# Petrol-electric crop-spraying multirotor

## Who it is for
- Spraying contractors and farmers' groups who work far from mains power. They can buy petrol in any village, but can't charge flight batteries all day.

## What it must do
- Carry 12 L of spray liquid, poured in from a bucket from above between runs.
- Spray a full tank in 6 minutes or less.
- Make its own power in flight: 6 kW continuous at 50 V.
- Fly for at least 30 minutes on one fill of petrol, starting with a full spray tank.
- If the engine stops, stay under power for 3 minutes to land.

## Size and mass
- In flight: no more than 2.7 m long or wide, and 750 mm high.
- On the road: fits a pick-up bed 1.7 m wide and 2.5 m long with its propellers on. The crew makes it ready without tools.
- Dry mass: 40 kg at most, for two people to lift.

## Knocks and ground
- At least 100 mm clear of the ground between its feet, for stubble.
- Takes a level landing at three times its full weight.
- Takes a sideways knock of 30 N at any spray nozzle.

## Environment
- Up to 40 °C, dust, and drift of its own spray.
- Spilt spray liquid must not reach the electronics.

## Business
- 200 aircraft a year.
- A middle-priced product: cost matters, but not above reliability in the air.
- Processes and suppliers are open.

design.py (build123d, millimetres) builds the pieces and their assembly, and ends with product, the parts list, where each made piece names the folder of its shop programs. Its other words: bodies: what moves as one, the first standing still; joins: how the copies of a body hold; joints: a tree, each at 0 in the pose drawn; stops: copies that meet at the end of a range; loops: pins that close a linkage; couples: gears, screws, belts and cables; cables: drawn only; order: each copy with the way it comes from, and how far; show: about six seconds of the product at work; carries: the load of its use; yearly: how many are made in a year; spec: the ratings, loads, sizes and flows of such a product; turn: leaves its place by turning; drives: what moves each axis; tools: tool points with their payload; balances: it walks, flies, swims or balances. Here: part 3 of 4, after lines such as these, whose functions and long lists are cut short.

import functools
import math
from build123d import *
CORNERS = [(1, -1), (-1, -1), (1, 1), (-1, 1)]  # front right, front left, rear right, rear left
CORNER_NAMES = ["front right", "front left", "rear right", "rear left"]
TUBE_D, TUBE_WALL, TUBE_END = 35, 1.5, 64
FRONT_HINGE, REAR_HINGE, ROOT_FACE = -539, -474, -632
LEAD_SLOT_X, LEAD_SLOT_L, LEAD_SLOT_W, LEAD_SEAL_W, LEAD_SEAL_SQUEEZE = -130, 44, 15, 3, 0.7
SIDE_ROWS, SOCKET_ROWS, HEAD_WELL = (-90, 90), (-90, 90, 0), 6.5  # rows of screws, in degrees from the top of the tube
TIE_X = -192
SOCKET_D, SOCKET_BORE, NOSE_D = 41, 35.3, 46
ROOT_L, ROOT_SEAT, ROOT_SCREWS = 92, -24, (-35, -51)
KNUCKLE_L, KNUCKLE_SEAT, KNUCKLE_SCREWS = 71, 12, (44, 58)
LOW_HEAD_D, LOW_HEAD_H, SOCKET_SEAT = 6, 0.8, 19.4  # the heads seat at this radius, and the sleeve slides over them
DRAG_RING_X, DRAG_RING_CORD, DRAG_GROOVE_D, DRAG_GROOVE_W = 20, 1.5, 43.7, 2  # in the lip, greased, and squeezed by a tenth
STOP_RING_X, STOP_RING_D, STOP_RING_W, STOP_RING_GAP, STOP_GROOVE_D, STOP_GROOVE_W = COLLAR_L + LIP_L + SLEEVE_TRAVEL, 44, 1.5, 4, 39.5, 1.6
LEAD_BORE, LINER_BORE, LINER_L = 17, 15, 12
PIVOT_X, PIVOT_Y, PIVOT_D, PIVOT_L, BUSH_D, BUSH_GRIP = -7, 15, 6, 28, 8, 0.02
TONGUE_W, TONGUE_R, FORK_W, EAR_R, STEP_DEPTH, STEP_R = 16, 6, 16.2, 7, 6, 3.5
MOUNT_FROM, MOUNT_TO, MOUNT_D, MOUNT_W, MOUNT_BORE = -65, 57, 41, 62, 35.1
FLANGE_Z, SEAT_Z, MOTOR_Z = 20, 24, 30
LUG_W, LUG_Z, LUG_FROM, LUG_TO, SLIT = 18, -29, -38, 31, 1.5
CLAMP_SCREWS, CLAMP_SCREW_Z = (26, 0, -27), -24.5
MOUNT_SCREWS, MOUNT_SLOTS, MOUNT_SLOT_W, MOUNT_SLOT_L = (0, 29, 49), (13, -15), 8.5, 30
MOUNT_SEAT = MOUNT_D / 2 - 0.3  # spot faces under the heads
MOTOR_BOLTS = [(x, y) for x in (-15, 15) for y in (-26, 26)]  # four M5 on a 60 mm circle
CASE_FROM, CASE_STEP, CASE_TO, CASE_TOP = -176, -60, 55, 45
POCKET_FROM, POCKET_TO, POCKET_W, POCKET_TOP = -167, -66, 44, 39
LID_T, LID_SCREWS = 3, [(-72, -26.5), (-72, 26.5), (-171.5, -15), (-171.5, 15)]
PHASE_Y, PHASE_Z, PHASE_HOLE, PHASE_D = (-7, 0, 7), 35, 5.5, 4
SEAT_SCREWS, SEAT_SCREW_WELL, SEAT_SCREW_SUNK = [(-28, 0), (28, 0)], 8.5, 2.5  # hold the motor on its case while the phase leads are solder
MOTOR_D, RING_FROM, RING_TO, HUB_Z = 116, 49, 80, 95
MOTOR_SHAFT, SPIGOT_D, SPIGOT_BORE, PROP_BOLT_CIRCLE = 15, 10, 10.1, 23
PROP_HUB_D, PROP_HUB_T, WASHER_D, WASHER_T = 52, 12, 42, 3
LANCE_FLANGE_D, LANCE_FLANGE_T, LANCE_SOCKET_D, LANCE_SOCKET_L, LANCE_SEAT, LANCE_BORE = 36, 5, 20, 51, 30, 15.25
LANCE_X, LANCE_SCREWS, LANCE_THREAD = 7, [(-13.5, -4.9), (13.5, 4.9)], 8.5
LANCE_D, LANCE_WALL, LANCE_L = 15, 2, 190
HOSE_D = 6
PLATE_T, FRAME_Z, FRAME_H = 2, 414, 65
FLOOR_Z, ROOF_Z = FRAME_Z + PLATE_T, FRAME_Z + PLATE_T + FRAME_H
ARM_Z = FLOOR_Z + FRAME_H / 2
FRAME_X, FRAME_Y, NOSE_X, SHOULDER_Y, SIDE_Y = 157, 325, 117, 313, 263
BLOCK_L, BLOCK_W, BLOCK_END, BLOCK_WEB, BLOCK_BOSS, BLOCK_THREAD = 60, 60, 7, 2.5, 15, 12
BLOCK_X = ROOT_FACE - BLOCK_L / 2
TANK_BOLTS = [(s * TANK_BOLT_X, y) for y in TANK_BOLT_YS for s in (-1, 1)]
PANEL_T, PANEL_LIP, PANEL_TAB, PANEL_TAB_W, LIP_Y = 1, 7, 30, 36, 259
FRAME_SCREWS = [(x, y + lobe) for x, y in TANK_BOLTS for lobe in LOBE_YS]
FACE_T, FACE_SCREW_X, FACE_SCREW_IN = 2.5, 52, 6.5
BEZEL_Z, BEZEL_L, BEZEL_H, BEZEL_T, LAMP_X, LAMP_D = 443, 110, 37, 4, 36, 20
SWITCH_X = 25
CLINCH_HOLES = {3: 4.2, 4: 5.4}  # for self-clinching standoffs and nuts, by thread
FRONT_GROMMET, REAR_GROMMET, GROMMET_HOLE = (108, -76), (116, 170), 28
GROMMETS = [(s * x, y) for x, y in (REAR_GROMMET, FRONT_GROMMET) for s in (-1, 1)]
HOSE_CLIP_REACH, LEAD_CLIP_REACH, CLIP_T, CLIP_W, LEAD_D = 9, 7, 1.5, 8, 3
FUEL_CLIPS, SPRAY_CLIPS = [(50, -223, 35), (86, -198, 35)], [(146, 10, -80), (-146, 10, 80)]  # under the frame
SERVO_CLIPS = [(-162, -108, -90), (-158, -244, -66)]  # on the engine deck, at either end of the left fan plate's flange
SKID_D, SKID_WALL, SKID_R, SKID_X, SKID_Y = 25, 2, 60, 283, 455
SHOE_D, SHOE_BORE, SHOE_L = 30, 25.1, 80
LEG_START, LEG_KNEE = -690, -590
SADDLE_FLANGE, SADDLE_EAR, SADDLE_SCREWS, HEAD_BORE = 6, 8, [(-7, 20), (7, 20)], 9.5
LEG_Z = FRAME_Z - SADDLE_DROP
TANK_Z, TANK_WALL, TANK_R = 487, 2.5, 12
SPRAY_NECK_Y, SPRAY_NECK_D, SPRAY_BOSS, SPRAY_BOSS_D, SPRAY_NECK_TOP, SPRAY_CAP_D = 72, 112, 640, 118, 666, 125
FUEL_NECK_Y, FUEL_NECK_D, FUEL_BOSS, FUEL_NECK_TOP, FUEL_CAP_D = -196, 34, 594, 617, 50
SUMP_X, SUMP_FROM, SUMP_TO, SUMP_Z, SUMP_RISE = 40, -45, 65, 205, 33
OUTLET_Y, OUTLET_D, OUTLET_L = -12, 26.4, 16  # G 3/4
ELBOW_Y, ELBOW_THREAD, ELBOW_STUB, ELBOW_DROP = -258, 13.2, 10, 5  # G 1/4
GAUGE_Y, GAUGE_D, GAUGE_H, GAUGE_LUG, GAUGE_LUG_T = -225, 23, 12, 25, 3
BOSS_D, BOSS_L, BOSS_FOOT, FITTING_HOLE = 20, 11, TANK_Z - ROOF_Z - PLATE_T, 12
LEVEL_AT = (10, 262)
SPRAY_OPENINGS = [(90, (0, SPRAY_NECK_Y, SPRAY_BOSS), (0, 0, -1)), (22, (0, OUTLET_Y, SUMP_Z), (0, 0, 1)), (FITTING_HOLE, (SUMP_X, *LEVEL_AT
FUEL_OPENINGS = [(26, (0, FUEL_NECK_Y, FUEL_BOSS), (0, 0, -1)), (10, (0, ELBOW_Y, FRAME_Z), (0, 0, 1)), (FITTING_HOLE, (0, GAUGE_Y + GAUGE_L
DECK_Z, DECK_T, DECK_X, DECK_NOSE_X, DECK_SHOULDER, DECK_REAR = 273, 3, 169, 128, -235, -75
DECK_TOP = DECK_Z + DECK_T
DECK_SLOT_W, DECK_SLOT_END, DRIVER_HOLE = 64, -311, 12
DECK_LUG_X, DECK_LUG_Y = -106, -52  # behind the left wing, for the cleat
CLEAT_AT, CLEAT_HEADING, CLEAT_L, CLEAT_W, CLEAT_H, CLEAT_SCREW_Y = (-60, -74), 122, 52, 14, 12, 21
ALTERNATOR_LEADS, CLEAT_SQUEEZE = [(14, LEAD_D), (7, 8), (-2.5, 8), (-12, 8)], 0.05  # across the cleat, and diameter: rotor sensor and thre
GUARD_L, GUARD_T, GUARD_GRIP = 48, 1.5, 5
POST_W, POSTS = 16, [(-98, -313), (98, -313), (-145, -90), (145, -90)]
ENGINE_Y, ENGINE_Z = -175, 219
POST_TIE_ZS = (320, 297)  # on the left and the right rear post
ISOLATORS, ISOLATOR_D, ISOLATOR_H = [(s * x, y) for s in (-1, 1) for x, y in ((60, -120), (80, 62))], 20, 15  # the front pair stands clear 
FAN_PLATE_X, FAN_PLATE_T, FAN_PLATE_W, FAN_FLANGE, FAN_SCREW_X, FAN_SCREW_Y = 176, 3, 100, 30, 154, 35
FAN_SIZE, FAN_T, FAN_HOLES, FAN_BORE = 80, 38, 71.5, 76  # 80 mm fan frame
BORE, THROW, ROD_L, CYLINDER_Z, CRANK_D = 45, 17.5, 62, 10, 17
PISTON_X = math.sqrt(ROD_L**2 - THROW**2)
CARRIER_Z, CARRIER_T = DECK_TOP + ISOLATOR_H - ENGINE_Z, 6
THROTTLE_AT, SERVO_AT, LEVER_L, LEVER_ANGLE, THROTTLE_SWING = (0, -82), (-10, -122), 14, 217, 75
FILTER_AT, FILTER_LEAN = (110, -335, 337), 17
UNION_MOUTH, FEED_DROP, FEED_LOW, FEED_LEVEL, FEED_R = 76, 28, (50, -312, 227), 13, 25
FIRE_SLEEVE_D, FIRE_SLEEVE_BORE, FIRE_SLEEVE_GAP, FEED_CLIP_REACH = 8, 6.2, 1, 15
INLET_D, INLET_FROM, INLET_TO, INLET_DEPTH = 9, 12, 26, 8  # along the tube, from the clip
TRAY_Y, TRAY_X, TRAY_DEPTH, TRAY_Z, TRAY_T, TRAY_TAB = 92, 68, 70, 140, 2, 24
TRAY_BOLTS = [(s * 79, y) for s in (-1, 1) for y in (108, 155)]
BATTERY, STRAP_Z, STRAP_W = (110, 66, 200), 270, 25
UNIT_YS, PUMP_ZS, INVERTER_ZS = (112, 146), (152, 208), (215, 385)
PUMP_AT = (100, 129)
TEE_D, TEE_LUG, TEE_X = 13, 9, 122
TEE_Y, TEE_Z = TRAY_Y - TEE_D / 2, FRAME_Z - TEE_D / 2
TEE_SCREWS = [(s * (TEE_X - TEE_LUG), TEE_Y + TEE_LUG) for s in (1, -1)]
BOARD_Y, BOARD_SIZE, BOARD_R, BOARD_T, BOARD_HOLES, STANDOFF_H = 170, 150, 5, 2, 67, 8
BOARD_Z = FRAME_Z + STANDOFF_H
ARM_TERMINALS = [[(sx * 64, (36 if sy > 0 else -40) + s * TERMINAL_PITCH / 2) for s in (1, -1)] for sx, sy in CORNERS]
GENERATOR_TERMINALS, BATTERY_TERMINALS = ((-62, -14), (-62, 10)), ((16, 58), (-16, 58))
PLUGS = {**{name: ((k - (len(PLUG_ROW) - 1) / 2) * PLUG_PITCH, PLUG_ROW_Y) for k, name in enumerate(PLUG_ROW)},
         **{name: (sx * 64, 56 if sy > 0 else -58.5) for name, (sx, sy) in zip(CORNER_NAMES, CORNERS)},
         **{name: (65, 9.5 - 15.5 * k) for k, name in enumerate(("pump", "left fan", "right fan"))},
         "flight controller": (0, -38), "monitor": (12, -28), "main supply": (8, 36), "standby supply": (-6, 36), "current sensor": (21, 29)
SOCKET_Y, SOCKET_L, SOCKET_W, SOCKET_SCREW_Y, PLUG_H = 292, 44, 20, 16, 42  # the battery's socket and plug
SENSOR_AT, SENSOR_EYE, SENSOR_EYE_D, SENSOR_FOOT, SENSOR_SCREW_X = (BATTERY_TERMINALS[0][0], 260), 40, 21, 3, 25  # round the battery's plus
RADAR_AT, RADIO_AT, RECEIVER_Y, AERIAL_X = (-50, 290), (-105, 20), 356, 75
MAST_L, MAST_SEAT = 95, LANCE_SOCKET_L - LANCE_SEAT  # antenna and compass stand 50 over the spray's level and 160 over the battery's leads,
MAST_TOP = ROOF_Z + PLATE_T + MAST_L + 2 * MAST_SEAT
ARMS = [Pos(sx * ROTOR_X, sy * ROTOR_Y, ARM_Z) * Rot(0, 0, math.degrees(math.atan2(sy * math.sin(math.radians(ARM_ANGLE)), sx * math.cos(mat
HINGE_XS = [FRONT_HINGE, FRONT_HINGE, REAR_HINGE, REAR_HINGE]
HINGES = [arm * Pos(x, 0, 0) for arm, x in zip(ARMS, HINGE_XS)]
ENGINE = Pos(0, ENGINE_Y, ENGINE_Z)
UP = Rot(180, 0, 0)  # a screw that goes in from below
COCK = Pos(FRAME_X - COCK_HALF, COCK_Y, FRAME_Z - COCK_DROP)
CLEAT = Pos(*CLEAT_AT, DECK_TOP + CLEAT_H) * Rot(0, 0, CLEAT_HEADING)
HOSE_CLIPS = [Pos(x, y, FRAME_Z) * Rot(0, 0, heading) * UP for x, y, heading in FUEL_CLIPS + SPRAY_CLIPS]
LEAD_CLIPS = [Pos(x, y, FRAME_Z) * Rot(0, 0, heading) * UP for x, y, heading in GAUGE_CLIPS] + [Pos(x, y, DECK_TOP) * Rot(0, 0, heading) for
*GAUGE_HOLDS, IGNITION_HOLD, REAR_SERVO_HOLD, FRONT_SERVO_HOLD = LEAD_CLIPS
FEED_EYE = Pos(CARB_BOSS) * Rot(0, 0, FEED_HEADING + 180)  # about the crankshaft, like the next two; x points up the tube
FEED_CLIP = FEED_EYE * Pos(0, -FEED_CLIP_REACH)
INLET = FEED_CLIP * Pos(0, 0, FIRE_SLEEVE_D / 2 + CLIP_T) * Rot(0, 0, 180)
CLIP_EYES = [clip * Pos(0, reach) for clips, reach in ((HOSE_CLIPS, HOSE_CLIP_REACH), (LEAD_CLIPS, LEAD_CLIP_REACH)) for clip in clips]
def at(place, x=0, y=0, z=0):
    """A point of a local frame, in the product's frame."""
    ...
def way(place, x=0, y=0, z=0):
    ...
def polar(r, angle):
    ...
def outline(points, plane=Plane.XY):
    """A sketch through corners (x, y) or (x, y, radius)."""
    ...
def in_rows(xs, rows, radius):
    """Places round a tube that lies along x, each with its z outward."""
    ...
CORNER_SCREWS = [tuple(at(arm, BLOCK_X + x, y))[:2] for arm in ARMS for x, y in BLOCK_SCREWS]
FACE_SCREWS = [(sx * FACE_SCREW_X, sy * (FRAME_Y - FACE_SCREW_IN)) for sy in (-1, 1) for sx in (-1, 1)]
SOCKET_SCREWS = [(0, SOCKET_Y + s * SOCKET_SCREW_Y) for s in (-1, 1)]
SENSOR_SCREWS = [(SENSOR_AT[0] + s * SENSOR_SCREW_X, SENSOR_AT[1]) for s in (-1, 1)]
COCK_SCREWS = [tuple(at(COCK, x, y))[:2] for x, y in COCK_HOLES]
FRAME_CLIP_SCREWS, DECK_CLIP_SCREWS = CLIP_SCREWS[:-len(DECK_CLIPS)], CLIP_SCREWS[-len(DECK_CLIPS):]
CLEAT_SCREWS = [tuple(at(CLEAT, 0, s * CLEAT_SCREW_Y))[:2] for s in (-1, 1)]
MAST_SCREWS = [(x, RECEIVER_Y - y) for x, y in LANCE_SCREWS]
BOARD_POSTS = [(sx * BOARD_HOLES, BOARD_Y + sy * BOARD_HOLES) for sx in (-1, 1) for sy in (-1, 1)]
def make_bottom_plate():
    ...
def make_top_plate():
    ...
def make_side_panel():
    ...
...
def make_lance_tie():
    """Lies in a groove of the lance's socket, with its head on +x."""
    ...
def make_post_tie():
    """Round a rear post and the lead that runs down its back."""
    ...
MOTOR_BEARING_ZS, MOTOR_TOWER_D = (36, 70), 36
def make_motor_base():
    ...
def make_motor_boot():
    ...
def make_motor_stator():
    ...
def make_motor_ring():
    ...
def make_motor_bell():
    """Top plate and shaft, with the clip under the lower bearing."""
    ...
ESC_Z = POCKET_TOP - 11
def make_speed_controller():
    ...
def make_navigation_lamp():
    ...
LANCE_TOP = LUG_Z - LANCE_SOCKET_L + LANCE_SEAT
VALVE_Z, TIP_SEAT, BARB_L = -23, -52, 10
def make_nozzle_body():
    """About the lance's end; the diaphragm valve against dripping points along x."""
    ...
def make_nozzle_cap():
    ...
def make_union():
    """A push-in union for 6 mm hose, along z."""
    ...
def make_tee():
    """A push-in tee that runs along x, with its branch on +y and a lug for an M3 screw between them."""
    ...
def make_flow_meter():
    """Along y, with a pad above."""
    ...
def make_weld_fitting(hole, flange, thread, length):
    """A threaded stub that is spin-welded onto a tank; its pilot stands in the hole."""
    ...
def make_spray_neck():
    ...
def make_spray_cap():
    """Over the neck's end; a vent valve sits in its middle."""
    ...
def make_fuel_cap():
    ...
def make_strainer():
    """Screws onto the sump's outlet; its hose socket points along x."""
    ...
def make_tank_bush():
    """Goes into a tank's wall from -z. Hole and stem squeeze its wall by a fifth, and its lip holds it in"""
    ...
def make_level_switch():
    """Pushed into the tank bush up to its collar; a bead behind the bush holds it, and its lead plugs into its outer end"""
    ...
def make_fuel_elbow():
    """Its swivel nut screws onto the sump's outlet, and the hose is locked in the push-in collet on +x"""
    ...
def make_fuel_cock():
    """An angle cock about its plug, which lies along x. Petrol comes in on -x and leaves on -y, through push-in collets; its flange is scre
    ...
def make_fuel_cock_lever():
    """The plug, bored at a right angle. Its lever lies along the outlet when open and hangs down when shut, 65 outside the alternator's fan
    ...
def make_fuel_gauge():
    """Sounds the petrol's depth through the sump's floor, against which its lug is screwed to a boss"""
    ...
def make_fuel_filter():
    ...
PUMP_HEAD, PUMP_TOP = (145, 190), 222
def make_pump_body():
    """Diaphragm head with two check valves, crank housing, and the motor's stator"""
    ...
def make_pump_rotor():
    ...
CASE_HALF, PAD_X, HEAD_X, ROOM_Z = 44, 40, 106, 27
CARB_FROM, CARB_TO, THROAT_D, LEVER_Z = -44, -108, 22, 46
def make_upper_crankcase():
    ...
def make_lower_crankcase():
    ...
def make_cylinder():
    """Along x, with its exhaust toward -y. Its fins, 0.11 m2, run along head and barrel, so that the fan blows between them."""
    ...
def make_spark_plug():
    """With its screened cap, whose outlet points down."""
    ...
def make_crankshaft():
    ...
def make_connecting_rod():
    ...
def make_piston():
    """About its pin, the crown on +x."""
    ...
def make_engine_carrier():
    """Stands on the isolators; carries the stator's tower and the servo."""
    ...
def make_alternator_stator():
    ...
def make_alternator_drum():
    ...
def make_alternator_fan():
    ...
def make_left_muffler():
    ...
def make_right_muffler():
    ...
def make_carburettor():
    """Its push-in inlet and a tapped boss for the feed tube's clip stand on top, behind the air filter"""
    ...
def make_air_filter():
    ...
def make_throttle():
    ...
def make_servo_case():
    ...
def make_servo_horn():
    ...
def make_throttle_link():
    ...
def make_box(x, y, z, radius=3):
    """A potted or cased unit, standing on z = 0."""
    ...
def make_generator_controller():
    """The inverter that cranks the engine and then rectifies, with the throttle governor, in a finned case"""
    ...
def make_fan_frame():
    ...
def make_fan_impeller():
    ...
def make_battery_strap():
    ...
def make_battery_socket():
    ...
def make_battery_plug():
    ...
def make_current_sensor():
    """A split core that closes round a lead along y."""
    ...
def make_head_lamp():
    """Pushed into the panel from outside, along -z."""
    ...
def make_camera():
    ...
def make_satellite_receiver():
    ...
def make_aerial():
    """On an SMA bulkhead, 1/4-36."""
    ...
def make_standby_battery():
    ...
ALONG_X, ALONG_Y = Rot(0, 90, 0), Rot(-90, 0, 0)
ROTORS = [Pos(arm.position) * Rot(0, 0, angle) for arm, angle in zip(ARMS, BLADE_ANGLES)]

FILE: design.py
PROP_BOLTS = [polar(PROP_BOLT_CIRCLE / 2, 45 + 90 * k) for k in range(4)]
NOZZLES = [Pos(at(arm, LANCE_X, 0, LANCE_TOP - LANCE_L)) * Rot(0, 0, 90 + 90 * sx) for arm, (sx, sy) in zip(ARMS, CORNERS)]
TIES = [arm * Plane((TIE_X, 0, 0), x_dir=(0, -sx * 3, -1), z_dir=(1, 0, 0)).location for arm, (sx, sy) in zip(ARMS, CORNERS)]
UNIONS = [arm * Plane((-50, -sx * 7, -57), z_dir=(10, sx, -7)).location for arm, (sx, sy) in zip(ARMS, CORNERS)]
FANS = [Plane((s * FAN_PLATE_X, ENGINE_Y, ENGINE_Z), x_dir=(0, s, 0), z_dir=(s, 0, 0)).location for s in (1, -1)]
CYLINDERS = [ENGINE * Pos(0, 0, -s * CYLINDER_Z) * Rot(0, 90 - 90 * s, 0) for s in (1, -1)]
CRANK_PINS = [at(ENGINE, 0, s * THROW, -s * CYLINDER_Z) for s in (1, -1)]
ROD_ANGLE = math.degrees(math.asin(THROW / ROD_L))
FUEL_FILTER = Pos(FILTER_AT) * Rot(0, FILTER_LEAN, 0)
FRONT, REAR = Pos(0, -FRAME_Y, FLOOR_Z), Pos(0, FRAME_Y, FLOOR_Z) * Rot(0, 0, 180)
FACING = Rot(90, 0, 0)  # z turned to -y
BOARD = Pos(0, BOARD_Y, BOARD_Z + BOARD_T)
PAD_T, METER_AT = 3, (TRAY_X + 14, 129, 300)
LEVEL = Pos(SUMP_X - (TANK_Z - LEVEL_AT[1] - 9) * math.tan(math.radians(1)), *LEVEL_AT) * Rot(0, -90, 0)
ELBOW = Pos(0, ELBOW_Y, FRAME_Z - ELBOW_STUB - ELBOW_DROP) * Rot(0, 0, FUEL_CLIPS[0][2])
# Where leads cross the deck's edge: both sides of its slot, the back of its lug, and behind both rear posts
GUARDS = [Pos(x, y, DECK_Z + DECK_T / 2) * Rot(0, 0, turn) for x, y, turn in ((-DECK_SLOT_W / 2, -96, -90), (DECK_SLOT_W / 2, -108, 90), (-72, DECK_LUG_Y, 0), (-135, DECK_REAR, 0), (135, DECK_REAR, 0))]
SADDLES = [arm * Pos(BLOCK_X, 0, LEG_Z - ARM_Z) for arm in ARMS]
SHOE_Y = skid_path()[4][1].Y - SHOE_L / 2 - 1
FILTER_TIE = Pos(0, 0, FILTER_AT[2])


def make_filter_tie():
    """Round the fuel filter and the front right post."""
    (x, y), half = POSTS[1], POST_W / 2
    def loop(grow):
        with BuildSketch() as sketch:
            add(outline([(x - half - grow, y + half + grow), (x - half - grow, y - half), (FILTER_AT[0] - 12 - grow, FILTER_AT[1] - 3), (FILTER_AT[0] + 12 + grow, FILTER_AT[1] + 5), (x + half + grow, y + half + grow)]))
            with Locations(FILTER_AT[:2]):
                Ellipse(13.1 + grow, 12 + grow)
        return sketch.sketch
    with BuildPart() as tie:
        extrude(loop(1), 1.5, both=True)
        extrude(loop(0), 3, both=True, mode=Mode.SUBTRACT)
    return tie.part


def feed_path():
    """The centre line of the fire sleeve, from the filter's lower union through the clip to the carburettor's inlet."""
    return FilletPolyline(at(FUEL_FILTER, z=-UNION_MOUTH - FIRE_SLEEVE_GAP), at(FUEL_FILTER, z=-UNION_MOUTH - FEED_DROP), FEED_LOW,
                          at(ENGINE * INLET, -FEED_LEVEL), at(ENGINE * INLET, INLET_FROM - FIRE_SLEEVE_GAP), radius=FEED_R)


def make_fire_sleeve():
    """Brown silicone on glass-fibre braid; it covers the feed tube from fitting to fitting, where that passes the right muffler and its pipe"""
    with BuildPart() as sleeve:
        with BuildLine() as path:
            feed_path()
        with BuildSketch(Plane(path.line @ 0, z_dir=path.line % 0)):
            Circle(FIRE_SLEEVE_D / 2)
            Circle(FIRE_SLEEVE_BORE / 2, mode=Mode.SUBTRACT)
        sweep(path=path.line)
    return sleeve.part


if __name__ == "__main__":
    side_panel, spacer, skid, shoe, saddle = make_side_panel(), make_spacer(), make_skid(), make_skid_shoe(), make_leg_saddle()
    arm_block, post, cowl = make_arm_block(), make_deck_post(), make_fan_cowl()
    front_stub, rear_stub, front_tube, rear_tube = make_front_stub(), make_rear_stub(), make_front_arm_tube(), make_rear_arm_tube()
    root, knuckle, sleeve, mount = make_hinge_root(), make_hinge_knuckle(), make_lock_sleeve(), make_motor_mount()
    case, lid, lead_seal, end_cap = make_controller_case(), make_controller_lid(), make_lead_seal(), make_end_cap()
    left_propeller, right_propeller, washer = make_left_propeller(), make_right_propeller(), make_propeller_washer()
    lance_socket, lance_tube, nozzle, nozzle_cap = make_lance_socket(), make_lance_tube(), make_nozzle_body(), make_nozzle_cap()
    motor_base, motor_boot, motor_stator, motor_ring, motor_bell = make_motor_base(), make_motor_boot(), make_motor_stator(), make_motor_ring(), make_motor_bell()
    motor_bearing, main_bearing, bush = make_ring(MOTOR_SHAFT, 28, 7), make_ring(CRANK_D, 35, 10), make_ring(PIVOT_D - BUSH_GRIP, BUSH_D, TONGUE_W / 2)
    speed_controller, navigation_lamp, head_lamp, switch = make_speed_controller(), make_navigation_lamp(), make_head_lamp(), make_toggle_switch()
    cylinder, spark_plug, link, piston, crank_seal = make_cylinder(), make_spark_plug(), make_connecting_rod(), make_piston(), make_ring(CRANK_D - 1.2, 30.4, 7)
    fan_frame, impeller, isolator, union, tee = make_fan_frame(), make_fan_impeller(), make_isolator(), make_union(), make_tee()
    hose_tie, post_tie, grommet, tank_boss = make_hose_tie(), make_post_tie(), make_grommet(), make_tank_boss()
    drag_ring, stop_ring, liner = make_o_ring(SOCKET_D, DRAG_RING_CORD), make_stop_ring(), make_lead_liner()
    low_screw, hinge_pin, clinch_nut, standoff = make_low_screw(), make_dowel(PIVOT_D, PIVOT_L), make_clinch_nut(4, 7.9), make_ring(3, CLINCH_HOLES[3], STANDOFF_H)
    cleat, guard, lance_tie, hose_clip, lead_clip = make_lead_cleat(), make_edge_guard(), make_lance_tie(), make_clip(HOSE_D, HOSE_CLIP_REACH), make_clip(LEAD_D, LEAD_CLIP_REACH)
    m3x5, m3x8, m3x10, m4x8, m4x12, m5x8, button_m5x12 = (make_button_screw(d, length) for d, length in ((3, 5), (3, 8), (3, 10), (4, 8), (4, 12), (5, 8), (5, 12)))
    m3x12, m3x16, m3x20, m4x20, m4x25, m4x35, m4x55 = (make_cap_screw(d, length) for d, length in ((3, 12), (3, 16), (3, 20), (4, 20), (4, 25), (4, 35), (4, 55)))
    m5x12, m5x16, m5x20, m5x80 = (make_cap_screw(5, length) for length in (12, 16, 20, 80))
    lead_bush, skid_plug, harness_grommet = make_ring(PHASE_D, PHASE_HOLE + 0.3, CASE_STEP - POCKET_TO), make_skid_plug(), make_harness_grommet()
    tapping_screw, switch_nut, top = make_tapping_screw(), make_nut(6, 10, 3), ROOF_Z + PLATE_T
    m3_nut, m4_nut, m5_washer = make_nut(3, 5.5, 2.4, 1.6), make_nut(4, 7, 3.2, 1.8), make_ring(5.3, 10, 1)
    assembly = Compound(children=[
        Pos(0, 0, FRAME_Z) * make_bottom_plate(),  # Bottom plate-1
        Pos(0, 0, ROOF_Z) * make_top_plate(),  # Top plate-1
        *[Pos(s * FRAME_X, 0, FLOOR_Z + FRAME_H / 2) * Rot(0, 90 - 90 * s, 0) * side_panel for s in (1, -1)],  # Side panel
        FRONT * make_front_panel(),  # Front panel-1
        REAR * make_rear_panel(),  # Rear panel-1
        *[Pos(x, y, FRAME_Z) * UP * tapping_screw for x, y in FACE_SCREWS],  # Panel screw
        *[Pos(x, y, top) * tapping_screw for x, y in FACE_SCREWS],  # Panel screw
        *[Pos(x, y, FLOOR_Z + PANEL_T) * spacer for x, y in TANK_BOLTS],  # Spacer
        *[Pos(x, y, FRAME_Z) * UP * m3x10 for x, y in FRAME_SCREWS],  # Frame screw
        *[Pos(x, y, top) * m3x10 for x, y in FRAME_SCREWS],  # Frame screw
        *[Pos(x, y, FRAME_Z) * grommet for x, y in GROMMETS],  # Grommet
        *[arm * Pos(BLOCK_X, 0, 0) * arm_block for arm in ARMS],  # Arm block
        *[arm * place * m3x5 for arm in ARMS for place in in_rows([BLOCK_X], SIDE_ROWS, SOCKET_D / 2)],  # Stub screw
        *[Pos(x, y, top) * button_m5x12 for x, y in CORNER_SCREWS],  # Block screw
        *[place * saddle for place in SADDLES],  # Leg saddle
        *[Pos(x, y, FRAME_Z - SADDLE_FLANGE) * UP * m5x16 for x, y in CORNER_SCREWS],  # Saddle screw
        *[place * Pos(x, y, -SADDLE_EAR) * UP * m4x20 for place in SADDLES for x, y in SADDLE_SCREWS],  # Leg screw
        *[Rot(0, 0, turn) * skid for turn in (0, 180)],  # Skid
        *[Pos(sx * SKID_X, sy * SHOE_Y, SHOE_D / 2) * shoe for sx, sy in CORNERS],  # Skid shoe
        *[arm * Pos(LEG_START, 0, LEG_Z - ARM_Z) * skid_plug for arm in ARMS],  # Skid plug
        *[arm * front_stub for arm in ARMS[:2]],  # Front stub
        *[arm * rear_stub for arm in ARMS[2:]],  # Rear stub
        *[arm * Pos(ROOT_FACE - BLOCK_L, 0, 0) * harness_grommet for arm in ARMS],  # Harness grommet
        *[hinge * root for hinge in HINGES],  # Hinge root
        *[hinge * place * low_screw for hinge in HINGES for place in in_rows(ROOT_SCREWS, SOCKET_ROWS, SOCKET_SEAT)],  # Root screw
        *[hinge * Pos(PIVOT_X, PIVOT_Y, -PIVOT_L / 2) * hinge_pin for hinge in HINGES],  # Hinge pin
        *[hinge * Pos(PIVOT_X, PIVOT_Y, z) * bush for hinge in HINGES for z in (0, -TONGUE_W / 2)],  # Hinge bush
        *[hinge * knuckle for hinge in HINGES],  # Hinge knuckle
        *[hinge * place * low_screw for hinge in HINGES for place in in_rows(KNUCKLE_SCREWS, SOCKET_ROWS, SOCKET_SEAT)],  # Knuckle screw
        *[hinge * Pos(DRAG_RING_X, 0, 0) * ALONG_X * drag_ring for hinge in HINGES],  # Drag ring
        *[hinge * sleeve for hinge in HINGES],  # Lock sleeve
        *[hinge * Pos(STOP_RING_X, 0, 0) * ALONG_X * stop_ring for hinge in HINGES],  # Stop ring
        *[hinge * Pos(x, 0, 0) * Rot(0, 0, turn) * liner for hinge in HINGES for x, turn in ((ROOT_SEAT, 0), (KNUCKLE_SEAT, 180))],  # Lead liner
        *[arm * front_tube for arm in ARMS[:2]],  # Front arm tube
        *[arm * rear_tube for arm in ARMS[2:]],  # Rear arm tube
        *[arm * mount for arm in ARMS],  # Motor mount
        *[arm * place * m3x5 for arm in ARMS for place in in_rows(MOUNT_SCREWS, SIDE_ROWS, MOUNT_SEAT)],  # Mount screw
        *[arm * Pos(x, LUG_W / 2, CLAMP_SCREW_Z) * ALONG_Y * m3x16 for arm in ARMS for x in CLAMP_SCREWS],  # Clamp screw
        *[arm * Pos(TUBE_END, 0, 0) * navigation_lamp for arm in ARMS],  # Navigation lamp
        *[arm * Pos(MOUNT_TO, 0, 0) * end_cap for arm in ARMS],  # End cap
        *[arm * case for arm in ARMS],  # Controller case
        *[arm * speed_controller for arm in ARMS],  # Speed controller
        *[arm * Pos(0, 0, SEAT_Z - LID_T) * lid for arm in ARMS],  # Controller lid
        *[arm * Pos(x, y, SEAT_Z - LID_T) * UP * m3x8 for arm in ARMS for x, y in LID_SCREWS],  # Lid screw
        *[arm * Pos(LEAD_SLOT_X, 0, SEAT_Z - LID_T) * UP * lead_seal for arm in ARMS],  # Lead seal
        *[arm * Pos(POCKET_TO, y, PHASE_Z) * ALONG_X * lead_bush for arm in ARMS for y in PHASE_Y],  # Lead bush
        *[arm * motor_base for arm in ARMS],  # Motor base
        *[arm * motor_boot for arm in ARMS],  # Motor boot
        *[arm * motor_stator for arm in ARMS],  # Motor stator
        *[arm * Pos(0, 0, z) * motor_bearing for arm in ARMS for z in MOTOR_BEARING_ZS],  # Motor bearing
        *[rotor * motor_ring for rotor in ROTORS],  # Motor magnet ring
        *[rotor * motor_bell for rotor in ROTORS],  # Motor bell
        *[arm * Pos(x, y, SEAT_Z + SEAT_SCREW_SUNK) * UP * m4x12 for arm in ARMS for x, y in SEAT_SCREWS],  # Seat screw
        *[arm * Pos(x, y, FLANGE_Z) * UP * m5x20 for arm in ARMS for x, y in MOTOR_BOLTS],  # Motor screw
        *[ROTORS[k] * Pos(0, 0, HUB_Z + PROP_HUB_T / 2) * right_propeller for k in (0, 3)],  # Right propeller
        *[ROTORS[k] * Pos(0, 0, HUB_Z + PROP_HUB_T / 2) * left_propeller for k in (1, 2)],  # Left propeller
        *[rotor * Pos(0, 0, HUB_Z + PROP_HUB_T) * washer for rotor in ROTORS],  # Propeller washer
        *[rotor * Pos(x, y, HUB_Z + PROP_HUB_T + WASHER_T) * m4x25 for rotor in ROTORS for x, y in PROP_BOLTS],  # Propeller screw
        *[arm * Pos(LANCE_X, 0, LUG_Z) * lance_socket for arm in ARMS],  # Lance socket
        *[arm * Pos(LANCE_X + x, y, LUG_Z - LANCE_FLANGE_T) * UP * m3x12 for arm in ARMS for x, y in LANCE_SCREWS],  # Lance screw
        *[arm * Pos(LANCE_X, 0, LANCE_TOP) * lance_tube for arm in ARMS],  # Lance tube
        *[Pos(at(arm, LANCE_X, 0, LUG_Z + z)) * Rot(0, 0, turn) * lance_tie for arm, (sx, sy) in zip(ARMS, CORNERS) for z, turn in zip(LANCE_GROOVES, (45 - 45 * sx, -80 * sx))],  # Lance tie
        *[place * nozzle for place in NOZZLES],  # Nozzle body
        *[place * Pos(0, 0, TIP_SEAT) * nozzle_cap for place in NOZZLES],  # Nozzle cap
        *[place * hose_tie for place in TIES],  # Hose tie
        *[place * union for place in UNIONS],  # Hose union
        Pos(0, 0, top) * make_tank_seal(),  # Tank seal-1
        Location() * make_spray_tank(),  # Spray tank-1
        Location() * make_fuel_tank(),  # Fuel tank-1
        *[Pos(x, y, TANK_Z) * tank_boss for x, y in TANK_BOLTS],  # Tank boss
        Pos(0, GAUGE_Y + GAUGE_LUG, FRAME_Z) * tank_boss,  # Tank boss-11
        *[Pos(x, y, FRAME_Z - 1) * m5_washer for x, y in TANK_BOLTS],  # Tank washer
        *[Pos(x, y, FRAME_Z - 1) * UP * m5x80 for x, y in TANK_BOLTS],  # Tank screw
        Pos(0, SPRAY_NECK_Y, SPRAY_BOSS) * make_spray_neck(),  # Spray neck-1
        Pos(0, FUEL_NECK_Y, FUEL_BOSS) * make_weld_fitting(FUEL_OPENINGS[0][0], FUEL_NECK_D + 1, FUEL_NECK_D, FUEL_NECK_TOP - FUEL_BOSS),  # Fuel neck-1
        Pos(0, OUTLET_Y, SUMP_Z) * UP * make_weld_fitting(SPRAY_OPENINGS[1][0], 34, OUTLET_D, OUTLET_L),  # Tank outlet-1
        Pos(0, SPRAY_NECK_Y, SPRAY_NECK_TOP) * make_spray_cap(),  # Spray cap-1
        Pos(0, FUEL_NECK_Y, FUEL_NECK_TOP) * make_fuel_cap(),  # Fuel cap-1
        Pos(0, OUTLET_Y, SUMP_Z - OUTLET_L) * make_strainer(),  # Strainer-1
        LEVEL * make_tank_bush(),  # Tank bush-1
        LEVEL * make_level_switch(),  # Level switch-1
        Pos(0, ELBOW_Y, FRAME_Z) * UP * make_weld_fitting(FUEL_OPENINGS[1][0], 22, ELBOW_THREAD, ELBOW_STUB),  # Fuel outlet-1
        ELBOW * make_fuel_elbow(),  # Fuel elbow-1
        COCK * make_fuel_cock(),  # Fuel cock-1
        COCK * make_fuel_cock_lever(),  # Fuel cock lever-1
        *[Pos(x, y, FRAME_Z - 2) * UP * m3x10 for x, y in COCK_SCREWS],  # Cock screw
        *[Pos(x, y, FLOOR_Z) * m3_nut for x, y in COCK_SCREWS],  # Cock nut
        *[place * hose_clip for place in HOSE_CLIPS],  # Hose clip
        *[place * lead_clip for place in LEAD_CLIPS],  # Lead clip
        *[eye * Pos(0, 0, CLIP_T) * m3x10 for eye in CLIP_EYES],  # Clip screw
        *[Pos(x, y, FLOOR_Z) * m3_nut for x, y in FRAME_CLIP_SCREWS],  # Clip nut
        *[Pos(x, y, DECK_Z) * UP * m3_nut for x, y in DECK_CLIP_SCREWS],  # Clip nut
        Pos(0, GAUGE_Y, FRAME_Z) * make_fuel_gauge(),  # Fuel gauge-1
        Pos(0, GAUGE_Y + GAUGE_LUG, FRAME_Z - BOSS_FOOT - GAUGE_LUG_T) * UP * button_m5x12,  # Gauge screw-1
        FUEL_FILTER * make_fuel_filter(),  # Fuel filter-1
        FILTER_TIE * make_filter_tie(),  # Filter tie-1
        *[FUEL_FILTER * Pos(0, 0, z) * union for z in (55, -56)],  # Fuel union
        Pos(0, TEE_Y, TEE_Z) * ALONG_Y * tee,  # Hose tee-1
        *[Pos(s * TEE_X, TEE_Y, TEE_Z) * Rot(0, 90 - 90 * s, 0) * Rot(0, 0, 90) * tee for s in (1, -1)],  # Hose tee
        Pos(TEE_LUG, TRAY_Y + TRAY_T, TEE_Z - TEE_LUG) * ALONG_Y * m3x20,  # Tee screw-1
        *[Pos(x, y, FRAME_Z - TEE_D) * UP * m3x20 for x, y in TEE_SCREWS],  # Tee screw
        Pos(TEE_LUG, TRAY_Y - TEE_D, TEE_Z - TEE_LUG) * FACING * m3_nut,  # Tee nut-1
        *[Pos(x, y, FLOOR_Z) * m3_nut for x, y in TEE_SCREWS],  # Tee nut
        *[Pos(x, y, DECK_TOP) * post for x, y in POSTS],  # Deck post
        *[Pos(x, y, FLOOR_Z) * m5x12 for x, y in POSTS],  # Post screw
        *[Pos(x, y, z) * post_tie for (x, y), z in zip(POSTS[2:], POST_TIE_ZS)],  # Post tie
        *[Pos(x, y, DECK_Z) * UP * m5x12 for x, y in POSTS],  # Deck screw
        Pos(0, 0, DECK_Z) * make_engine_deck(),  # Engine deck-1
        *[place * guard for place in GUARDS],  # Edge guard
        *[CLEAT * Rot(0, turn, 0) * cleat for turn in (0, 180)],  # Lead cleat

        *[Pos(x, y, DECK_TOP + 2 * CLEAT_H) * m4x35 for x, y in CLEAT_SCREWS],  # Cleat screw
        *[Pos(x, y, DECK_Z) * UP * m4_nut for x, y in CLEAT_SCREWS],  # Cleat nut
        *[Pos(x, ENGINE_Y + y, DECK_TOP) * isolator for x, y in ISOLATORS],  # Isolator
        *[Pos(x, ENGINE_Y + y, DECK_Z) * UP * m5x8 for x, y in ISOLATORS],  # Isolator screw
        *[ENGINE * Pos(x, y, CARRIER_Z + CARRIER_T) * m5x12 for x, y in ISOLATORS],  # Engine screw
        ENGINE * make_upper_crankcase(),  # Upper crankcase-1
        ENGINE * make_lower_crankcase(),  # Lower crankcase-1
        *[ENGINE * Pos(0, 0, z) * main_bearing for z in (-ROOM_Z - 10, ROOM_Z)],  # Main bearing
        ENGINE * Pos(0, 0, ROOM_Z + 12) * crank_seal,  # Crank seal-1
        *[place * cylinder for place in CYLINDERS],  # Cylinder
        *[Pos(place.position) * Rot(0, 0, turn) * spark_plug for place, turn in zip(CYLINDERS, (0, 180))],  # Spark plug
        ENGINE * make_crankshaft(),  # Crankshaft-1
        *[Pos(pin) * Rot(0, 0, turn - ROD_ANGLE) * link for pin, turn in zip(CRANK_PINS, (0, 180))],  # Connecting rod
        *[place * Pos(PISTON_X, 0, 0) * piston for place in CYLINDERS],  # Piston
        ENGINE * make_engine_carrier(),  # Engine carrier-1
        ENGINE * make_alternator_stator(),  # Alternator stator-1
        ENGINE * make_alternator_drum(),  # Alternator drum-1
        ENGINE * make_alternator_fan(),  # Alternator fan-1
        ENGINE * make_left_muffler(),  # Left muffler-1
        ENGINE * make_right_muffler(),  # Right muffler-1
        ENGINE * make_carburettor(),  # Carburettor-1
        Location() * make_fire_sleeve(),  # Fire sleeve-1
        ENGINE * FEED_CLIP * make_clip(FIRE_SLEEVE_D, FEED_CLIP_REACH),  # Feed clip-1
        ENGINE * FEED_EYE * Pos(0, 0, CLIP_T) * m3x8,  # Feed clip screw-1
        ENGINE * Pos(0, CARB_TO, 0) * FACING * make_air_filter(),  # Air filter-1
        ENGINE * Pos(*THROTTLE_AT) * make_throttle(),  # Throttle-1
        ENGINE * Pos(*SERVO_AT) * make_servo_case(),  # Servo case-1
        ENGINE * Pos(*SERVO_AT) * make_servo_horn(),  # Servo horn-1
        ENGINE * Pos(*polar(LEVER_L, LEVER_ANGLE)) * make_throttle_link(),  # Throttle link-1
        ENGINE * Pos(0, 50, -25) * make_box(60, 22, 50),  # Ignition module-1
        ENGINE * Pos(-PAD_X - 8, -10, -CASE_HALF) * make_box(16, 20, 15, 1),  # Ignition pickup-1
        Pos(FAN_PLATE_X, ENGINE_Y, ENGINE_Z) * make_right_fan_plate(),  # Right fan plate-1
        Pos(-FAN_PLATE_X, ENGINE_Y, ENGINE_Z) * Rot(0, 0, 180) * make_left_fan_plate(),  # Left fan plate-1
        *[Pos(x, y, DECK_TOP + FAN_PLATE_T) * m4x12 for x, y in FAN_SCREWS],  # Fan plate screw
        *[Pos(x, y, DECK_Z) * UP * m4_nut for x, y in FAN_SCREWS],  # Fan plate nut
        *[place * fan_frame for place in FANS],  # Fan frame
        *[place * impeller for place in FANS],  # Fan impeller
        *[place * cowl for place in FANS],  # Fan cowl
        *[place * Pos(x * FAN_HOLES / 2, y * FAN_HOLES / 2, COWL_SEAT) * m4x55 for place in FANS for x, y in CORNERS],  # Fan screw
        *[place * Pos(x * FAN_HOLES / 2, y * FAN_HOLES / 2, -FAN_PLATE_T) * UP * m4_nut for place in FANS for x, y in CORNERS],  # Fan nut
        Location() * make_battery_tray(),  # Battery tray-1
        *[Pos(x, y, FLOOR_Z) * clinch_nut for x, y in TRAY_BOLTS],  # Frame nut
        *[Pos(x, y, FRAME_Z - TRAY_T) * UP * m4x8 for x, y in TRAY_BOLTS],  # Tray screw
        *[Pos(s * (TRAY_X - TRAY_T), y, z) * Rot(0, -90 * s, 0) * clinch_nut for s in (1, -1) for y, z in TRAY_SIDE_HOLES[s]],  # Tray nut
        *[Pos(s * (TRAY_X + 4), y, z) * Rot(0, 90 * s, 0) * m4x8 for s in (1, -1) for y, z in TRAY_SIDE_HOLES[s]],  # Unit screw
        Location() * make_pump_body(),  # Pump body-1
        Pos(*PUMP_AT, PUMP_TOP) * make_pump_rotor(),  # Pump rotor-1
        Plane(METER_AT, x_dir=(0, -1, 0), z_dir=(-1, 0, 0)).location * make_flow_meter(),  # Flow meter-1
        Location() * make_generator_controller(),  # Generator controller-1
        Pos(0, TRAY_Y + TRAY_T + BATTERY[1] / 2, TRAY_Z + TRAY_T) * make_standby_battery(),  # Standby battery-1
        Pos(0, 0, STRAP_Z) * make_battery_strap(),  # Battery strap-1
        Pos(0, SOCKET_Y, FRAME_Z) * make_battery_socket(),  # Battery socket-1
        *[Pos(x, y, FRAME_Z - 3) * UP * m3x10 for x, y in SOCKET_SCREWS],  # Socket screw
        *[Pos(x, y, FLOOR_Z) * m3_nut for x, y in SOCKET_SCREWS],  # Socket nut
        Pos(0, SOCKET_Y, FRAME_Z) * make_battery_plug(),  # Battery plug-1
        Pos(*SENSOR_AT, FLOOR_Z) * make_current_sensor(),  # Current sensor-1
        *[Pos(x, y, FLOOR_Z + SENSOR_FOOT) * m3x10 for x, y in SENSOR_SCREWS],  # Sensor screw
        *[Pos(x, y, FRAME_Z) * UP * m3_nut for x, y in SENSOR_SCREWS],  # Sensor nut
        *[Pos(x, y, FRAME_Z) * standoff for x, y in BOARD_POSTS],  # Board standoff
        Pos(0, BOARD_Y, BOARD_Z) * make_distribution_board(),  # Distribution board-1
        *[Pos(x, y, BOARD_Z + BOARD_T) * m3x8 for x, y in BOARD_POSTS],  # Board screw
        BOARD * make_box(40, 40, PAD_T),  # Damping pad-1
        BOARD * Pos(0, 0, PAD_T) * make_box(44, 44, 22, 5),  # Flight controller-1
        Pos(*RADIO_AT, FLOOR_Z) * make_box(32, 56, 13),  # Radio-1
        Pos(*RADAR_AT, FRAME_Z) * UP * make_box(44, 44, 18, 8),  # Terrain radar-1
        FRONT * Pos(-78, FACE_T, FRAME_H / 2) * ALONG_Y * make_box(36, 40, 8),  # Obstacle radar-1
        *[FRONT * Pos(x, -BEZEL_T, BEZEL_Z - FLOOR_Z) * FACING * head_lamp for x in (-LAMP_X, LAMP_X)],  # Head lamp
        FRONT * Pos(0, -BEZEL_T, BEZEL_Z - FLOOR_Z) * FACING * make_camera(),  # Camera-1
        REAR * Pos(SWITCH_X, 0, FRAME_H / 2) * FACING * switch,  # Stop switch-1
        REAR * Pos(-SWITCH_X, 0, FRAME_H / 2) * FACING * switch,  # Ignition switch-1
        *[REAR * Pos(x, 0, FRAME_H / 2) * FACING * switch_nut for x in (-SWITCH_X, SWITCH_X)],  # Switch nut
        REAR * Pos(AERIAL_X, 0, FRAME_H / 2) * FACING * make_aerial(),  # Aerial-1
        REAR * Pos(AERIAL_X, FACE_T, FRAME_H / 2) * ALONG_Y * make_nut(6.35, 8, 3),  # Aerial nut-1
        Pos(0, RECEIVER_Y, ROOF_Z) * make_mast_grommet(),  # Mast grommet-1
        *[Pos(0, RECEIVER_Y, z) * turn * lance_socket for z, turn in ((top, UP), (MAST_TOP, Location()))],  # Mast socket
        *[Pos(x, y, top + LANCE_FLANGE_T) * m3x12 for x, y in MAST_SCREWS],  # Mast screw
        *[Pos(x, y, ROOF_Z) * UP * m3_nut for x, y in MAST_SCREWS],  # Mast nut
        Pos(0, RECEIVER_Y, top + MAST_SEAT) * make_mast_tube(),  # Mast tube-1
        Pos(0, RECEIVER_Y, MAST_TOP) * make_satellite_receiver(),  # Satellite receiver-1
    ])


# ---------------------------------------------------------------- leads and hoses
def run(d, finish, *stops):
    """A cable through stops (body, point) or (body, point, direction); where no direction is given, it runs on smoothly."""
    points = [Vector(stop[1]) for stop in stops]
    through = []
    for k, (body, _, *given) in enumerate(stops):
        chords = [(b - a).normalized() for a, b in zip(points[max(k - 1, 0):k + 1], points[max(k - 1, 0) + 1:k + 2])]
        direction = Vector(given[0]) if given else sum(chords, Vector())
        through.append([body, [round(v, 2) for v in points[k]], [round(v, 3) for v in direction.normalized()]])
    return {"d": d, "finish": finish, "through": through}


def fixed(*points):
    """Stops on the frame: (x, y, z), or (x, y, z, direction)."""
    return [("frame", p[:3], *p[3:]) for p in points]


def on(body, place, *points):
    """Stops given in a local frame."""
    return [(body, at(place, *p[:3]), *[way(place, *d) for d in p[3:]]) for p in points]


def along(path, count):
    """Stops on the frame, evenly spaced along a path from behind its start to its end."""
    return [("frame", path @ (k / count), path % (k / count)) for k in range(1, count + 1)]


RED, BLACK, GREY, HOSE, FUEL_HOSE = "red rubber", "black rubber", "grey rubber", "#d8d2c8 plastic", "#9a6a44 plastic"
PX, NX, PY, NY, PZ, NZ = (1, 0, 0), (-1, 0, 0), (0, 1, 0), (0, -1, 0), (0, 0, 1), (0, 0, -1)
PAD_Z = BOARD_Z + BOARD_T


def plug(name):
    x, y = PLUGS[name]
    return x, BOARD_Y + y, PAD_Z, PZ


def down_through(grommet, side, x, y):
    """Stops above and below a grommet, so far off its middle."""
    return [(side * (grommet[0] + x), grommet[1] + y, z, NZ) for z in (FLOOR_Z + 12, FRAME_Z - 10)]


def through_clip(clip, d, sense=1):
    return on("frame", clip, *[(sense * x, 0, d / 2 + CLIP_T, (sense, 0, 0)) for x in (-CLIP_W / 2, CLIP_W / 2)])


def through_arm(k, radius, angle, lands):
    """A lead's way from the mouth of the stub, straight through the hinge's liners, and up to the speed controller; radius and angle are its place in the bundle.
    The power leads lie one over the other in the fold, and a quarter twist brings them side by side for the slot."""
    arm, hinge, body = ARMS[k], HINGE_XS[k], f"{CORNER_NAMES[k]} arm"
    lie = lambda x, twist=0: (x, *polar(radius, 90 + CORNERS[k][0] * (angle - twist - 90)), PX)
    return [*on("frame", arm, lie(ROOT_FACE - BLOCK_L - 8), lie(hinge + ROOT_SEAT - 1), lie(hinge + ROOT_SEAT + LINER_L)),
            *on(body, arm, lie(hinge), lie(hinge + KNUCKLE_SEAT + 1), *[lie(LEAD_SLOT_X - 130 + twist, twist) for twist in (0, 45, 90)], (LEAD_SLOT_X + lands, lie(0, 90)[1], ESC_Z, (1, 0, 1.6)))]


def slack(sx, sy, y, side, z):
    """The bow or loop in the bay from which an arm's lead pays out the 30 mm that a fold takes; y is where the lead leaves the board."""
    lane = 63 + 3 * side
    if sy < 0:
        return [(sx * 64, y - 26, z, NY), (sx * lane, -50, z, NY), (sx * (lane - 40), -115, z, NY), (sx * (lane - 12), -185, z - 5, (0.35 * sx, -1, 0))]
    return [(sx * 64, y - 22, z, NY), (sx * 44, y - 42, z, (-sx, 0, 0)), (sx * 24, y - 22, z, PY)]


def arm_cables(k):
    """An arm's three leads lie in one braided sleeve, 11 across in the liners' 15, tied at the board and stiff enough to push back through them as the arm opens. The sleeve is not drawn"""
    arm, (sx, sy), body = ARMS[k], CORNERS[k], f"{CORNER_NAMES[k]} arm"
    cables = [run(5, finish, *fixed((x, BOARD_Y + y, PAD_Z, PZ), (x, BOARD_Y + y, PAD_Z + 15, PZ), *slack(sx, sy, BOARD_Y + y, side, 463 + 3 * side)), *through_arm(k, 2.6, 90 * side, 0))
              for (x, y), finish, side in zip(ARM_TERMINALS[k], (RED, BLACK), (1, -1))]
    start = plug(CORNER_NAMES[k])
    cables.append(run(3, GREY, *fixed(start, *slack(sx, sy, start[1], 0, 471 if sy > 0 else 454)), *through_arm(k, 3.2, 0, 11)))
    cables += [run(PHASE_D, BLACK, *on(body, arm, (POCKET_TO - 12, y, PHASE_Z), (-44, y, PHASE_Z))) for y in PHASE_Y]
    cables.append(run(2, GREY, *on(body, arm, (LEAD_SLOT_X + 15, 0, ESC_Z, NZ), (LEAD_SLOT_X + 17, 0, 15), (LEAD_SLOT_X + 32, 0, 7, PX), (TUBE_END, 0, 7, PX))))
    sag = -55 if sx > 0 else -32
    under = ([*through_clip(HOSE_CLIPS[2 + k], HOSE_D, sx), *fixed((sx * 166, -70, 411), (sx * 180, -170, 424), (sx * 196, -270, 416))] if sy < 0
             else fixed((sx * 140, 143, 402), (sx * 178, 215, 404), (sx * 205, 300, 412)))
    along_tube = way(arm, 1, 0, 0)
    cables.append(run(HOSE_D, HOSE, *fixed((sx * TEE_X, TEE_Y + sy * 12, TEE_Z, (0, sy, 0)), (sx * TEE_X, TEE_Y + sy * 22, TEE_Z, (0, sy, 0))), *under,
                      *on(body, arm, (HINGE_XS[k] + 105, 0, sag), (TIE_X - 110, -sx * 20, sag / 3)),
                      (body, at(TIES[k], HOSE_OFFSET, 0, -5), along_tube), (body, at(TIES[k], HOSE_OFFSET, 0, 5), along_tube),
                      *on(body, UNIONS[k], (0, 0, -21, PZ), (0, 0, 21, PZ)),
                      *on(body, arm * Pos(LANCE_X, 0, 0), (-13, 0, -91, (1, 0, -1)), (0, 0, -125, NZ), (0, 0, LANCE_TOP - LANCE_L + BARB_L, NZ))))
    return cables


def fan_lead(name, s, tie_z):
    """Across the bay, down the back of a rear post, and round the deck's guarded edge to the fan's hub."""
    x, y = s * POSTS[3][0], POSTS[3][1] + (POST_W + LEAD_D) / 2 + 0.1
    return run(LEAD_D, BLACK, *fixed(plug(name), (84, 126, 470) if s > 0 else (30, 130, 474), (s * 98, 50, 470, NY), (s * 110, -48, 456), *down_through(FRONT_GROMMET, s, 4, 0), (s * 128, -76, 362), (x, y, tie_z + 6, NZ), (x, y, tie_z - 4, NZ),
                                          (x, DECK_REAR + GUARD_T + 2.5, DECK_Z, NZ), (s * 148, -92, 255), (s * 158, -156, 238), (s * FAN_PLATE_X, -170, 228, (s, 0, 0))))


def alternator_lead(y, d, angle, x, z):
    """From the stator at that angle, out under the drum's rim, and through the cleat; the bow before it takes up the engine's shake."""
    out = polar(1, CLEAT_HEADING)
    return run(d, BLACK if d > LEAD_D else GREY, *on("frame", ENGINE, (*polar(48, angle), 87, (*out, -1.1))), *on("frame", CLEAT, (-CLEAT_W / 2 - 20, y, 0, PX), (CLEAT_W / 2 + 2, y, 0, PX)),
               *fixed((x, 10, z - 5, PY), (x, TRAY_Y + 6, z, PY)))


# Rails. Bus, 50 V, 120 A in hover and 300 A at peak: alternator <-> three 6 AWG phases <-> generator controller (150 A fuse) <-> two 6 AWG leads <-> M6 bushes on the distribution board.
#   The controller starts the engine: told by the handset over CAN, it motors the alternator from the battery, by the rotor sensor's lead. It then rectifies, holds the bus at 49 V
#   (4.08 V a cell) at most, shorts the phases above 54 V when the load drops, and feeds and works the throttle servo from a 6 V 5 A supply of its own.
#   The 12-cell battery joins the bus through its 250 A fuse, a 250 A anti-spark plug and two 4 AWG leads on M8 bushes, for starting, peaks and landing; the plug is the isolator.
#   A Hall sensor on its plus lead and the pack's thermistor report to the controller, which lowers the bus until the pack takes 20 A (2C) at most: 45 V on a pack at 44.4 V.
#   Outside 0 to 45 C, or with either lead open, it does not charge. The flight controller reads the same current, for the state of charge and to correct the compass.
#   Each speed controller (29 A in hover, 75 A at peak) takes two 10 AWG silicone leads from 85 A screw terminals (plus M5, minus M4) and a throttle lead through its arm,
#   drives its motor by three 12 AWG phase leads, and feeds its navigation lamp.
# Six branches leave the bus, each by 50 milliohm and a fuse that breaks 1500 A DC; a dead short draws 780 A. They feed the pump (2 A), each fan (0.5 A), and three converters.
#   Pump and fans have their drivers built in, and each fan reports its speed to the flight controller.
# 12 V for the ignition alone, 0.5 A, through a transistor and the ignition switch.
# 12 V, 3 A, 1.5 A at most: each head lamp, the camera and each radar behind a 0.5 A fuse of its own, and the standby 5 V.
# 5 V, 1.2 A, from a main supply (3 A, from the bus) or the standby one (2 A, from 12 V): the flight controller with the receiver, the stop buffer, and the radio by its own diodes and fuse.
#   Flow meter, level switch and fuel gauge have one 0.5 A fused branch of the main supply, and the current sensor another.
# The stop buffer carries the four throttles, the pump's and the fans' run signals, the generator's run signal and the spark; its inputs and outputs are all pulled to off.
#   The radio must hold the kill line low for it to work, and the handset's kill switch drives that line high, past the flight controller. An open kill lead or stop switch cuts the buffer
#   on the ground, and the flight controller, which reads both, won't arm. Airborne it bridges the switch and loads the kill line, so that a broken contact can't drop the aircraft
#   while the handset still can. No drive has a brake or an encoder.
# Every plug latches, and its kind and pin count fit no socket where it would do harm. Lugs and terminal screws come with the leads, and are not drawn
CABLES = [
    *[cable for k in range(4) for cable in arm_cables(k)],
    # alternator, generator controller and battery
    *[alternator_lead(y, d, *more) for (y, d), more in zip(ALTERNATOR_LEADS, ((122, -93, 315), (113, -93, 300), (102, -84, 300), (91, -75, 300)))],
    # The throttle servo's lead is clipped along the deck's left edge, outside the cooling air, and is too short from there to reach the alternator's drum or fan; its last bend takes up the engine's shake.
    run(LEAD_D, GREY, *fixed((-84, TRAY_Y + 6, 345, NY), (-126, 10, 322), (SERVO_CLIPS[0][0], DECK_REAR, DECK_TOP + 8)), *through_clip(REAR_SERVO_HOLD, LEAD_D),
        *fixed(*[(SERVO_CLIPS[0][0], ENGINE_Y + s * (FAN_PLATE_W / 2 - 4), DECK_TOP + FAN_PLATE_T + LEAD_D, NY) for s in (1, -1)]), *through_clip(FRONT_SERVO_HOLD, LEAD_D),
        *fixed((-124, -278, 293), (-64, -292, 310), (-20, ENGINE_Y + SERVO_AT[1], 305, PX))),
    *[run(8, finish, *fixed((-84, TRAY_Y + TRAY_DEPTH - 2, z, PY), (-100, 197 + 2 * side, z + 42, (-0.5, 0, 1)), (-116, 170 + side, 402, PZ), (-116, 170 + side, 428, PZ), (-89, BOARD_Y + y, 455, PX), (x, BOARD_Y + y, PAD_Z, NZ)))
      for (x, y), finish, z, side in zip(GENERATOR_TERMINALS, (RED, BLACK), (310, 290), (-4.5, 4.5))],
    # The battery's leads lie against each other, so that their fields cancel.
    *[run(10, finish, *fixed((x, TRAY_Y + TRAY_T + BATTERY[1], 320, PY), (x, 240, 320, PY), (x, SOCKET_Y, FRAME_Z - PLUG_H, PZ))) for x, finish in ((5, RED), (-5, BLACK))],
    *[run(10, finish, *fixed((x, SOCKET_Y, FRAME_Z + 14, PZ), (x, (SOCKET_Y + BOARD_Y + y) / 2, 459, NY), (x, BOARD_Y + y, PAD_Z, NZ))) for (x, y), finish in zip(BATTERY_TERMINALS, (RED, BLACK))],
    run(3, GREY, *fixed(plug("generator"), (-70, 135, 472), *down_through(REAR_GROMMET, -1, 7, 0), (-108, 154, 390, (1, -1, 0)), (-92, 138, INVERTER_ZS[1] - 10, NZ))),
    run(3, GREY, *fixed(plug("current sensor"), (27, 218, 449), (SENSOR_AT[0] + 15, SENSOR_AT[1] - 8, 444, PY))),
    run(3, GREY, *fixed((-40, TRAY_Y + TRAY_T + BATTERY[1], 334, PY), (-58, 180, 334, NX), (-76, TRAY_Y + TRAY_DEPTH - 2, 334, NY))),
    # pump, flow meter, level switch and fuel gauge
    run(5, BLACK, *fixed(plug("pump"), (90, 172, 448, PX), *down_through(REAR_GROMMET, 1, -2, -2), (134, 150, 262), (136, 132, 224, NZ), (112, 129, 200, NX))),
    run(3, GREY, *fixed(plug("flow meter"), (54, 116, 466), (75, 140, 475), *down_through(REAR_GROMMET, 1, 4, 4), (116, 145, 320), (TRAY_X + 24, 129, 300, NX))),
    run(3, GREY, *fixed(plug("level switch"), (46, 106, 464), (75, 126, 476), *down_through(REAR_GROMMET, 1, 5, -4), (110, 70, 290), (76, 16, 263), (at(LEVEL, 0, 0, -5).X, *LEVEL_AT, NX))),
    run(3, GREY, *fixed(plug("fuel gauge"), (-42, 98, 462), (-76, 72, 474, NY), (-98, -44, 456), *down_through(FRONT_GROMMET, -1, -4, 4), (-105, -88, 391, NY)),
        *[stop for clip in GAUGE_HOLDS for stop in through_clip(clip, LEAD_D)], *fixed((-GAUGE_D / 2, GAUGE_Y, FRAME_Z - GAUGE_H / 2, PX))),
    # fans and ignition
    fan_lead("left fan", -1, POST_TIE_ZS[0]), fan_lead("right fan", 1, POST_TIE_ZS[1]),
    run(3, GREY, *fixed(plug("ignition"), (42, 96, 456), (64, 76, 475), (90, 30, 464), (101, -52, 456), *down_through(FRONT_GROMMET, 1, -3, -4), (102, -82, 312, NZ)),
        *through_clip(IGNITION_HOLD, LEAD_D), *fixed((33, -93, DECK_TOP + 5), (21, -107, 268), (22, -122, ENGINE_Z + 25, NZ))),
    *[run(4, GREY, *fixed((s * 14, ENGINE_Y + 50, ENGINE_Z - 25, NZ), (s * 18, -135, 155), (s * 45, -160, 146), (s * 105, -175, 150), (s * 144, ENGINE_Y, ENGINE_Z - s * CYLINDER_Z - 28, PZ))) for s in (1, -1)],
    run(2.5, GREY, *fixed((-PAD_X - 8, ENGINE_Y - 10, ENGINE_Z - CASE_HALF, NZ), (-40, -235, 150), (-30, -255, 122, PX), (-20, -235, 150), (-6, -160, 165), (0, ENGINE_Y + 50, ENGINE_Z - 25, PZ))),
    # lamps, camera, radars and switches
    *[run(3, GREY, *fixed(plug(name), (s * 48, 70, 440), (s * 48, -60, 440, NY), (s * 42, -250, BEZEL_Z), (s * LAMP_X, -FRAME_Y + 12, BEZEL_Z, NY))) for name, s in (("right lamp", 1), ("left lamp", -1))],
    run(3, GREY, *fixed(plug("camera"), (45, 72, 445), (45, -60, 445, NY), (34, -279, BEZEL_Z, NY), (21, -292, BEZEL_Z, NX), (13, -292, BEZEL_Z, NX), (0, -FRAME_Y + 20, BEZEL_Z, NY))),
    run(3, GREY, *fixed(plug("obstacle radar"), (-53, 70, 445), (-53, -60, 436, NY), (-50, -262, 440), (-66, -296, 446), (-72, -FRAME_Y + FACE_T + 8, 448, NY))),
    run(3, GREY, *fixed(plug("terrain radar"), (-70, 140, 476), *down_through(REAR_GROMMET, -1, -7, 0), (-96, 198, 392), (-62, 228, 400), (RADAR_AT[0], RADAR_AT[1] - 22, 404, PY))),
    run(3, GREY, *fixed(plug("stop switch"), (-14, 135, 474, PY), (-24, 255, 472), (-SWITCH_X, FRAME_Y - 18, FLOOR_Z + FRAME_H / 2, PY))),
    run(3, GREY, *fixed(plug("ignition switch"), (8, 135, 474, PY), (-10, 262, 475, PY), (8, 286, 468), (SWITCH_X, FRAME_Y - 18, FLOOR_Z + FRAME_H / 2, PY))),
    # flight controller, receiver and radio
    run(4, GREY, *fixed(plug("flight controller"), (0, BOARD_Y - 22, 440, PY))),
    run(3, GREY, *fixed(plug("monitor"), (PLUGS["monitor"][0], BOARD_Y - 28, 450, PZ), (PLUGS["monitor"][0], BOARD_Y - 18, 460, PY), (PLUGS["monitor"][0], BOARD_Y - 8, PAD_Z + PAD_T + 22, NZ))),
    *[run(3, BLACK, *fixed(plug(name), (PLUGS[name][0], BOARD_Y + 22, 438, NY))) for name in ("main supply", "standby supply")],
    run(3, GREY, *fixed((0, BOARD_Y + 22, 442, PY), (-2, 228, 440), (-9, SENSOR_AT[1], 440, PY), (-2, SOCKET_Y, 444), (0, FRAME_Y - 10, FLOOR_Z + FRAME_H / 2, PY), (0, FRAME_Y + 6, FLOOR_Z + FRAME_H / 2, PY), (0, RECEIVER_Y, ROOF_Z - 6, PZ), (0, RECEIVER_Y, MAST_TOP, PZ))),
    run(3, GREY, *fixed((-22, BOARD_Y - 12, 443, NX), (-72, 146, 446), (-92, 110, 444), (RADIO_AT[0], RADIO_AT[1] + 28, 423, NY))),
    run(3, GREY, *fixed(plug("radio"), (-20, 92, 450), (-80, 80, 432), (RADIO_AT[0] + 8, RADIO_AT[1] + 28, 423, NY))),
    run(2, BLACK, *fixed((RADIO_AT[0] - 8, RADIO_AT[1] + 28, 423, PY), (-100, 110, 464, PY), (-48, 225, 472), (-50, 280, 460), (-AERIAL_X, FRAME_Y - 8, FLOOR_Z + FRAME_H / 2, PY))),
    # spray: strainer, pump, flow meter, tees
    run(12, HOSE, *fixed((24, OUTLET_Y, 171, PX), (36, OUTLET_Y, 171, PX), (PUMP_AT[0], 60, 171, PY), (PUMP_AT[0], PUMP_AT[1] - 26, 171, PY))),
    run(HOSE_D, HOSE, *fixed((PUMP_AT[0], PUMP_AT[1] + 26, 171, PY), (PUMP_AT[0], PUMP_AT[1] + 38, 171, PY), (96, 196, 203, PZ), (86, 160, 240), (*METER_AT[:2], 270, PZ), (*METER_AT[:2], 330, PZ), (84, 102, 358, NY), (60, 80, 358, NX),
                             (0, TEE_Y, TEE_Z - 21, PZ), (0, TEE_Y, TEE_Z - 10, PZ))),
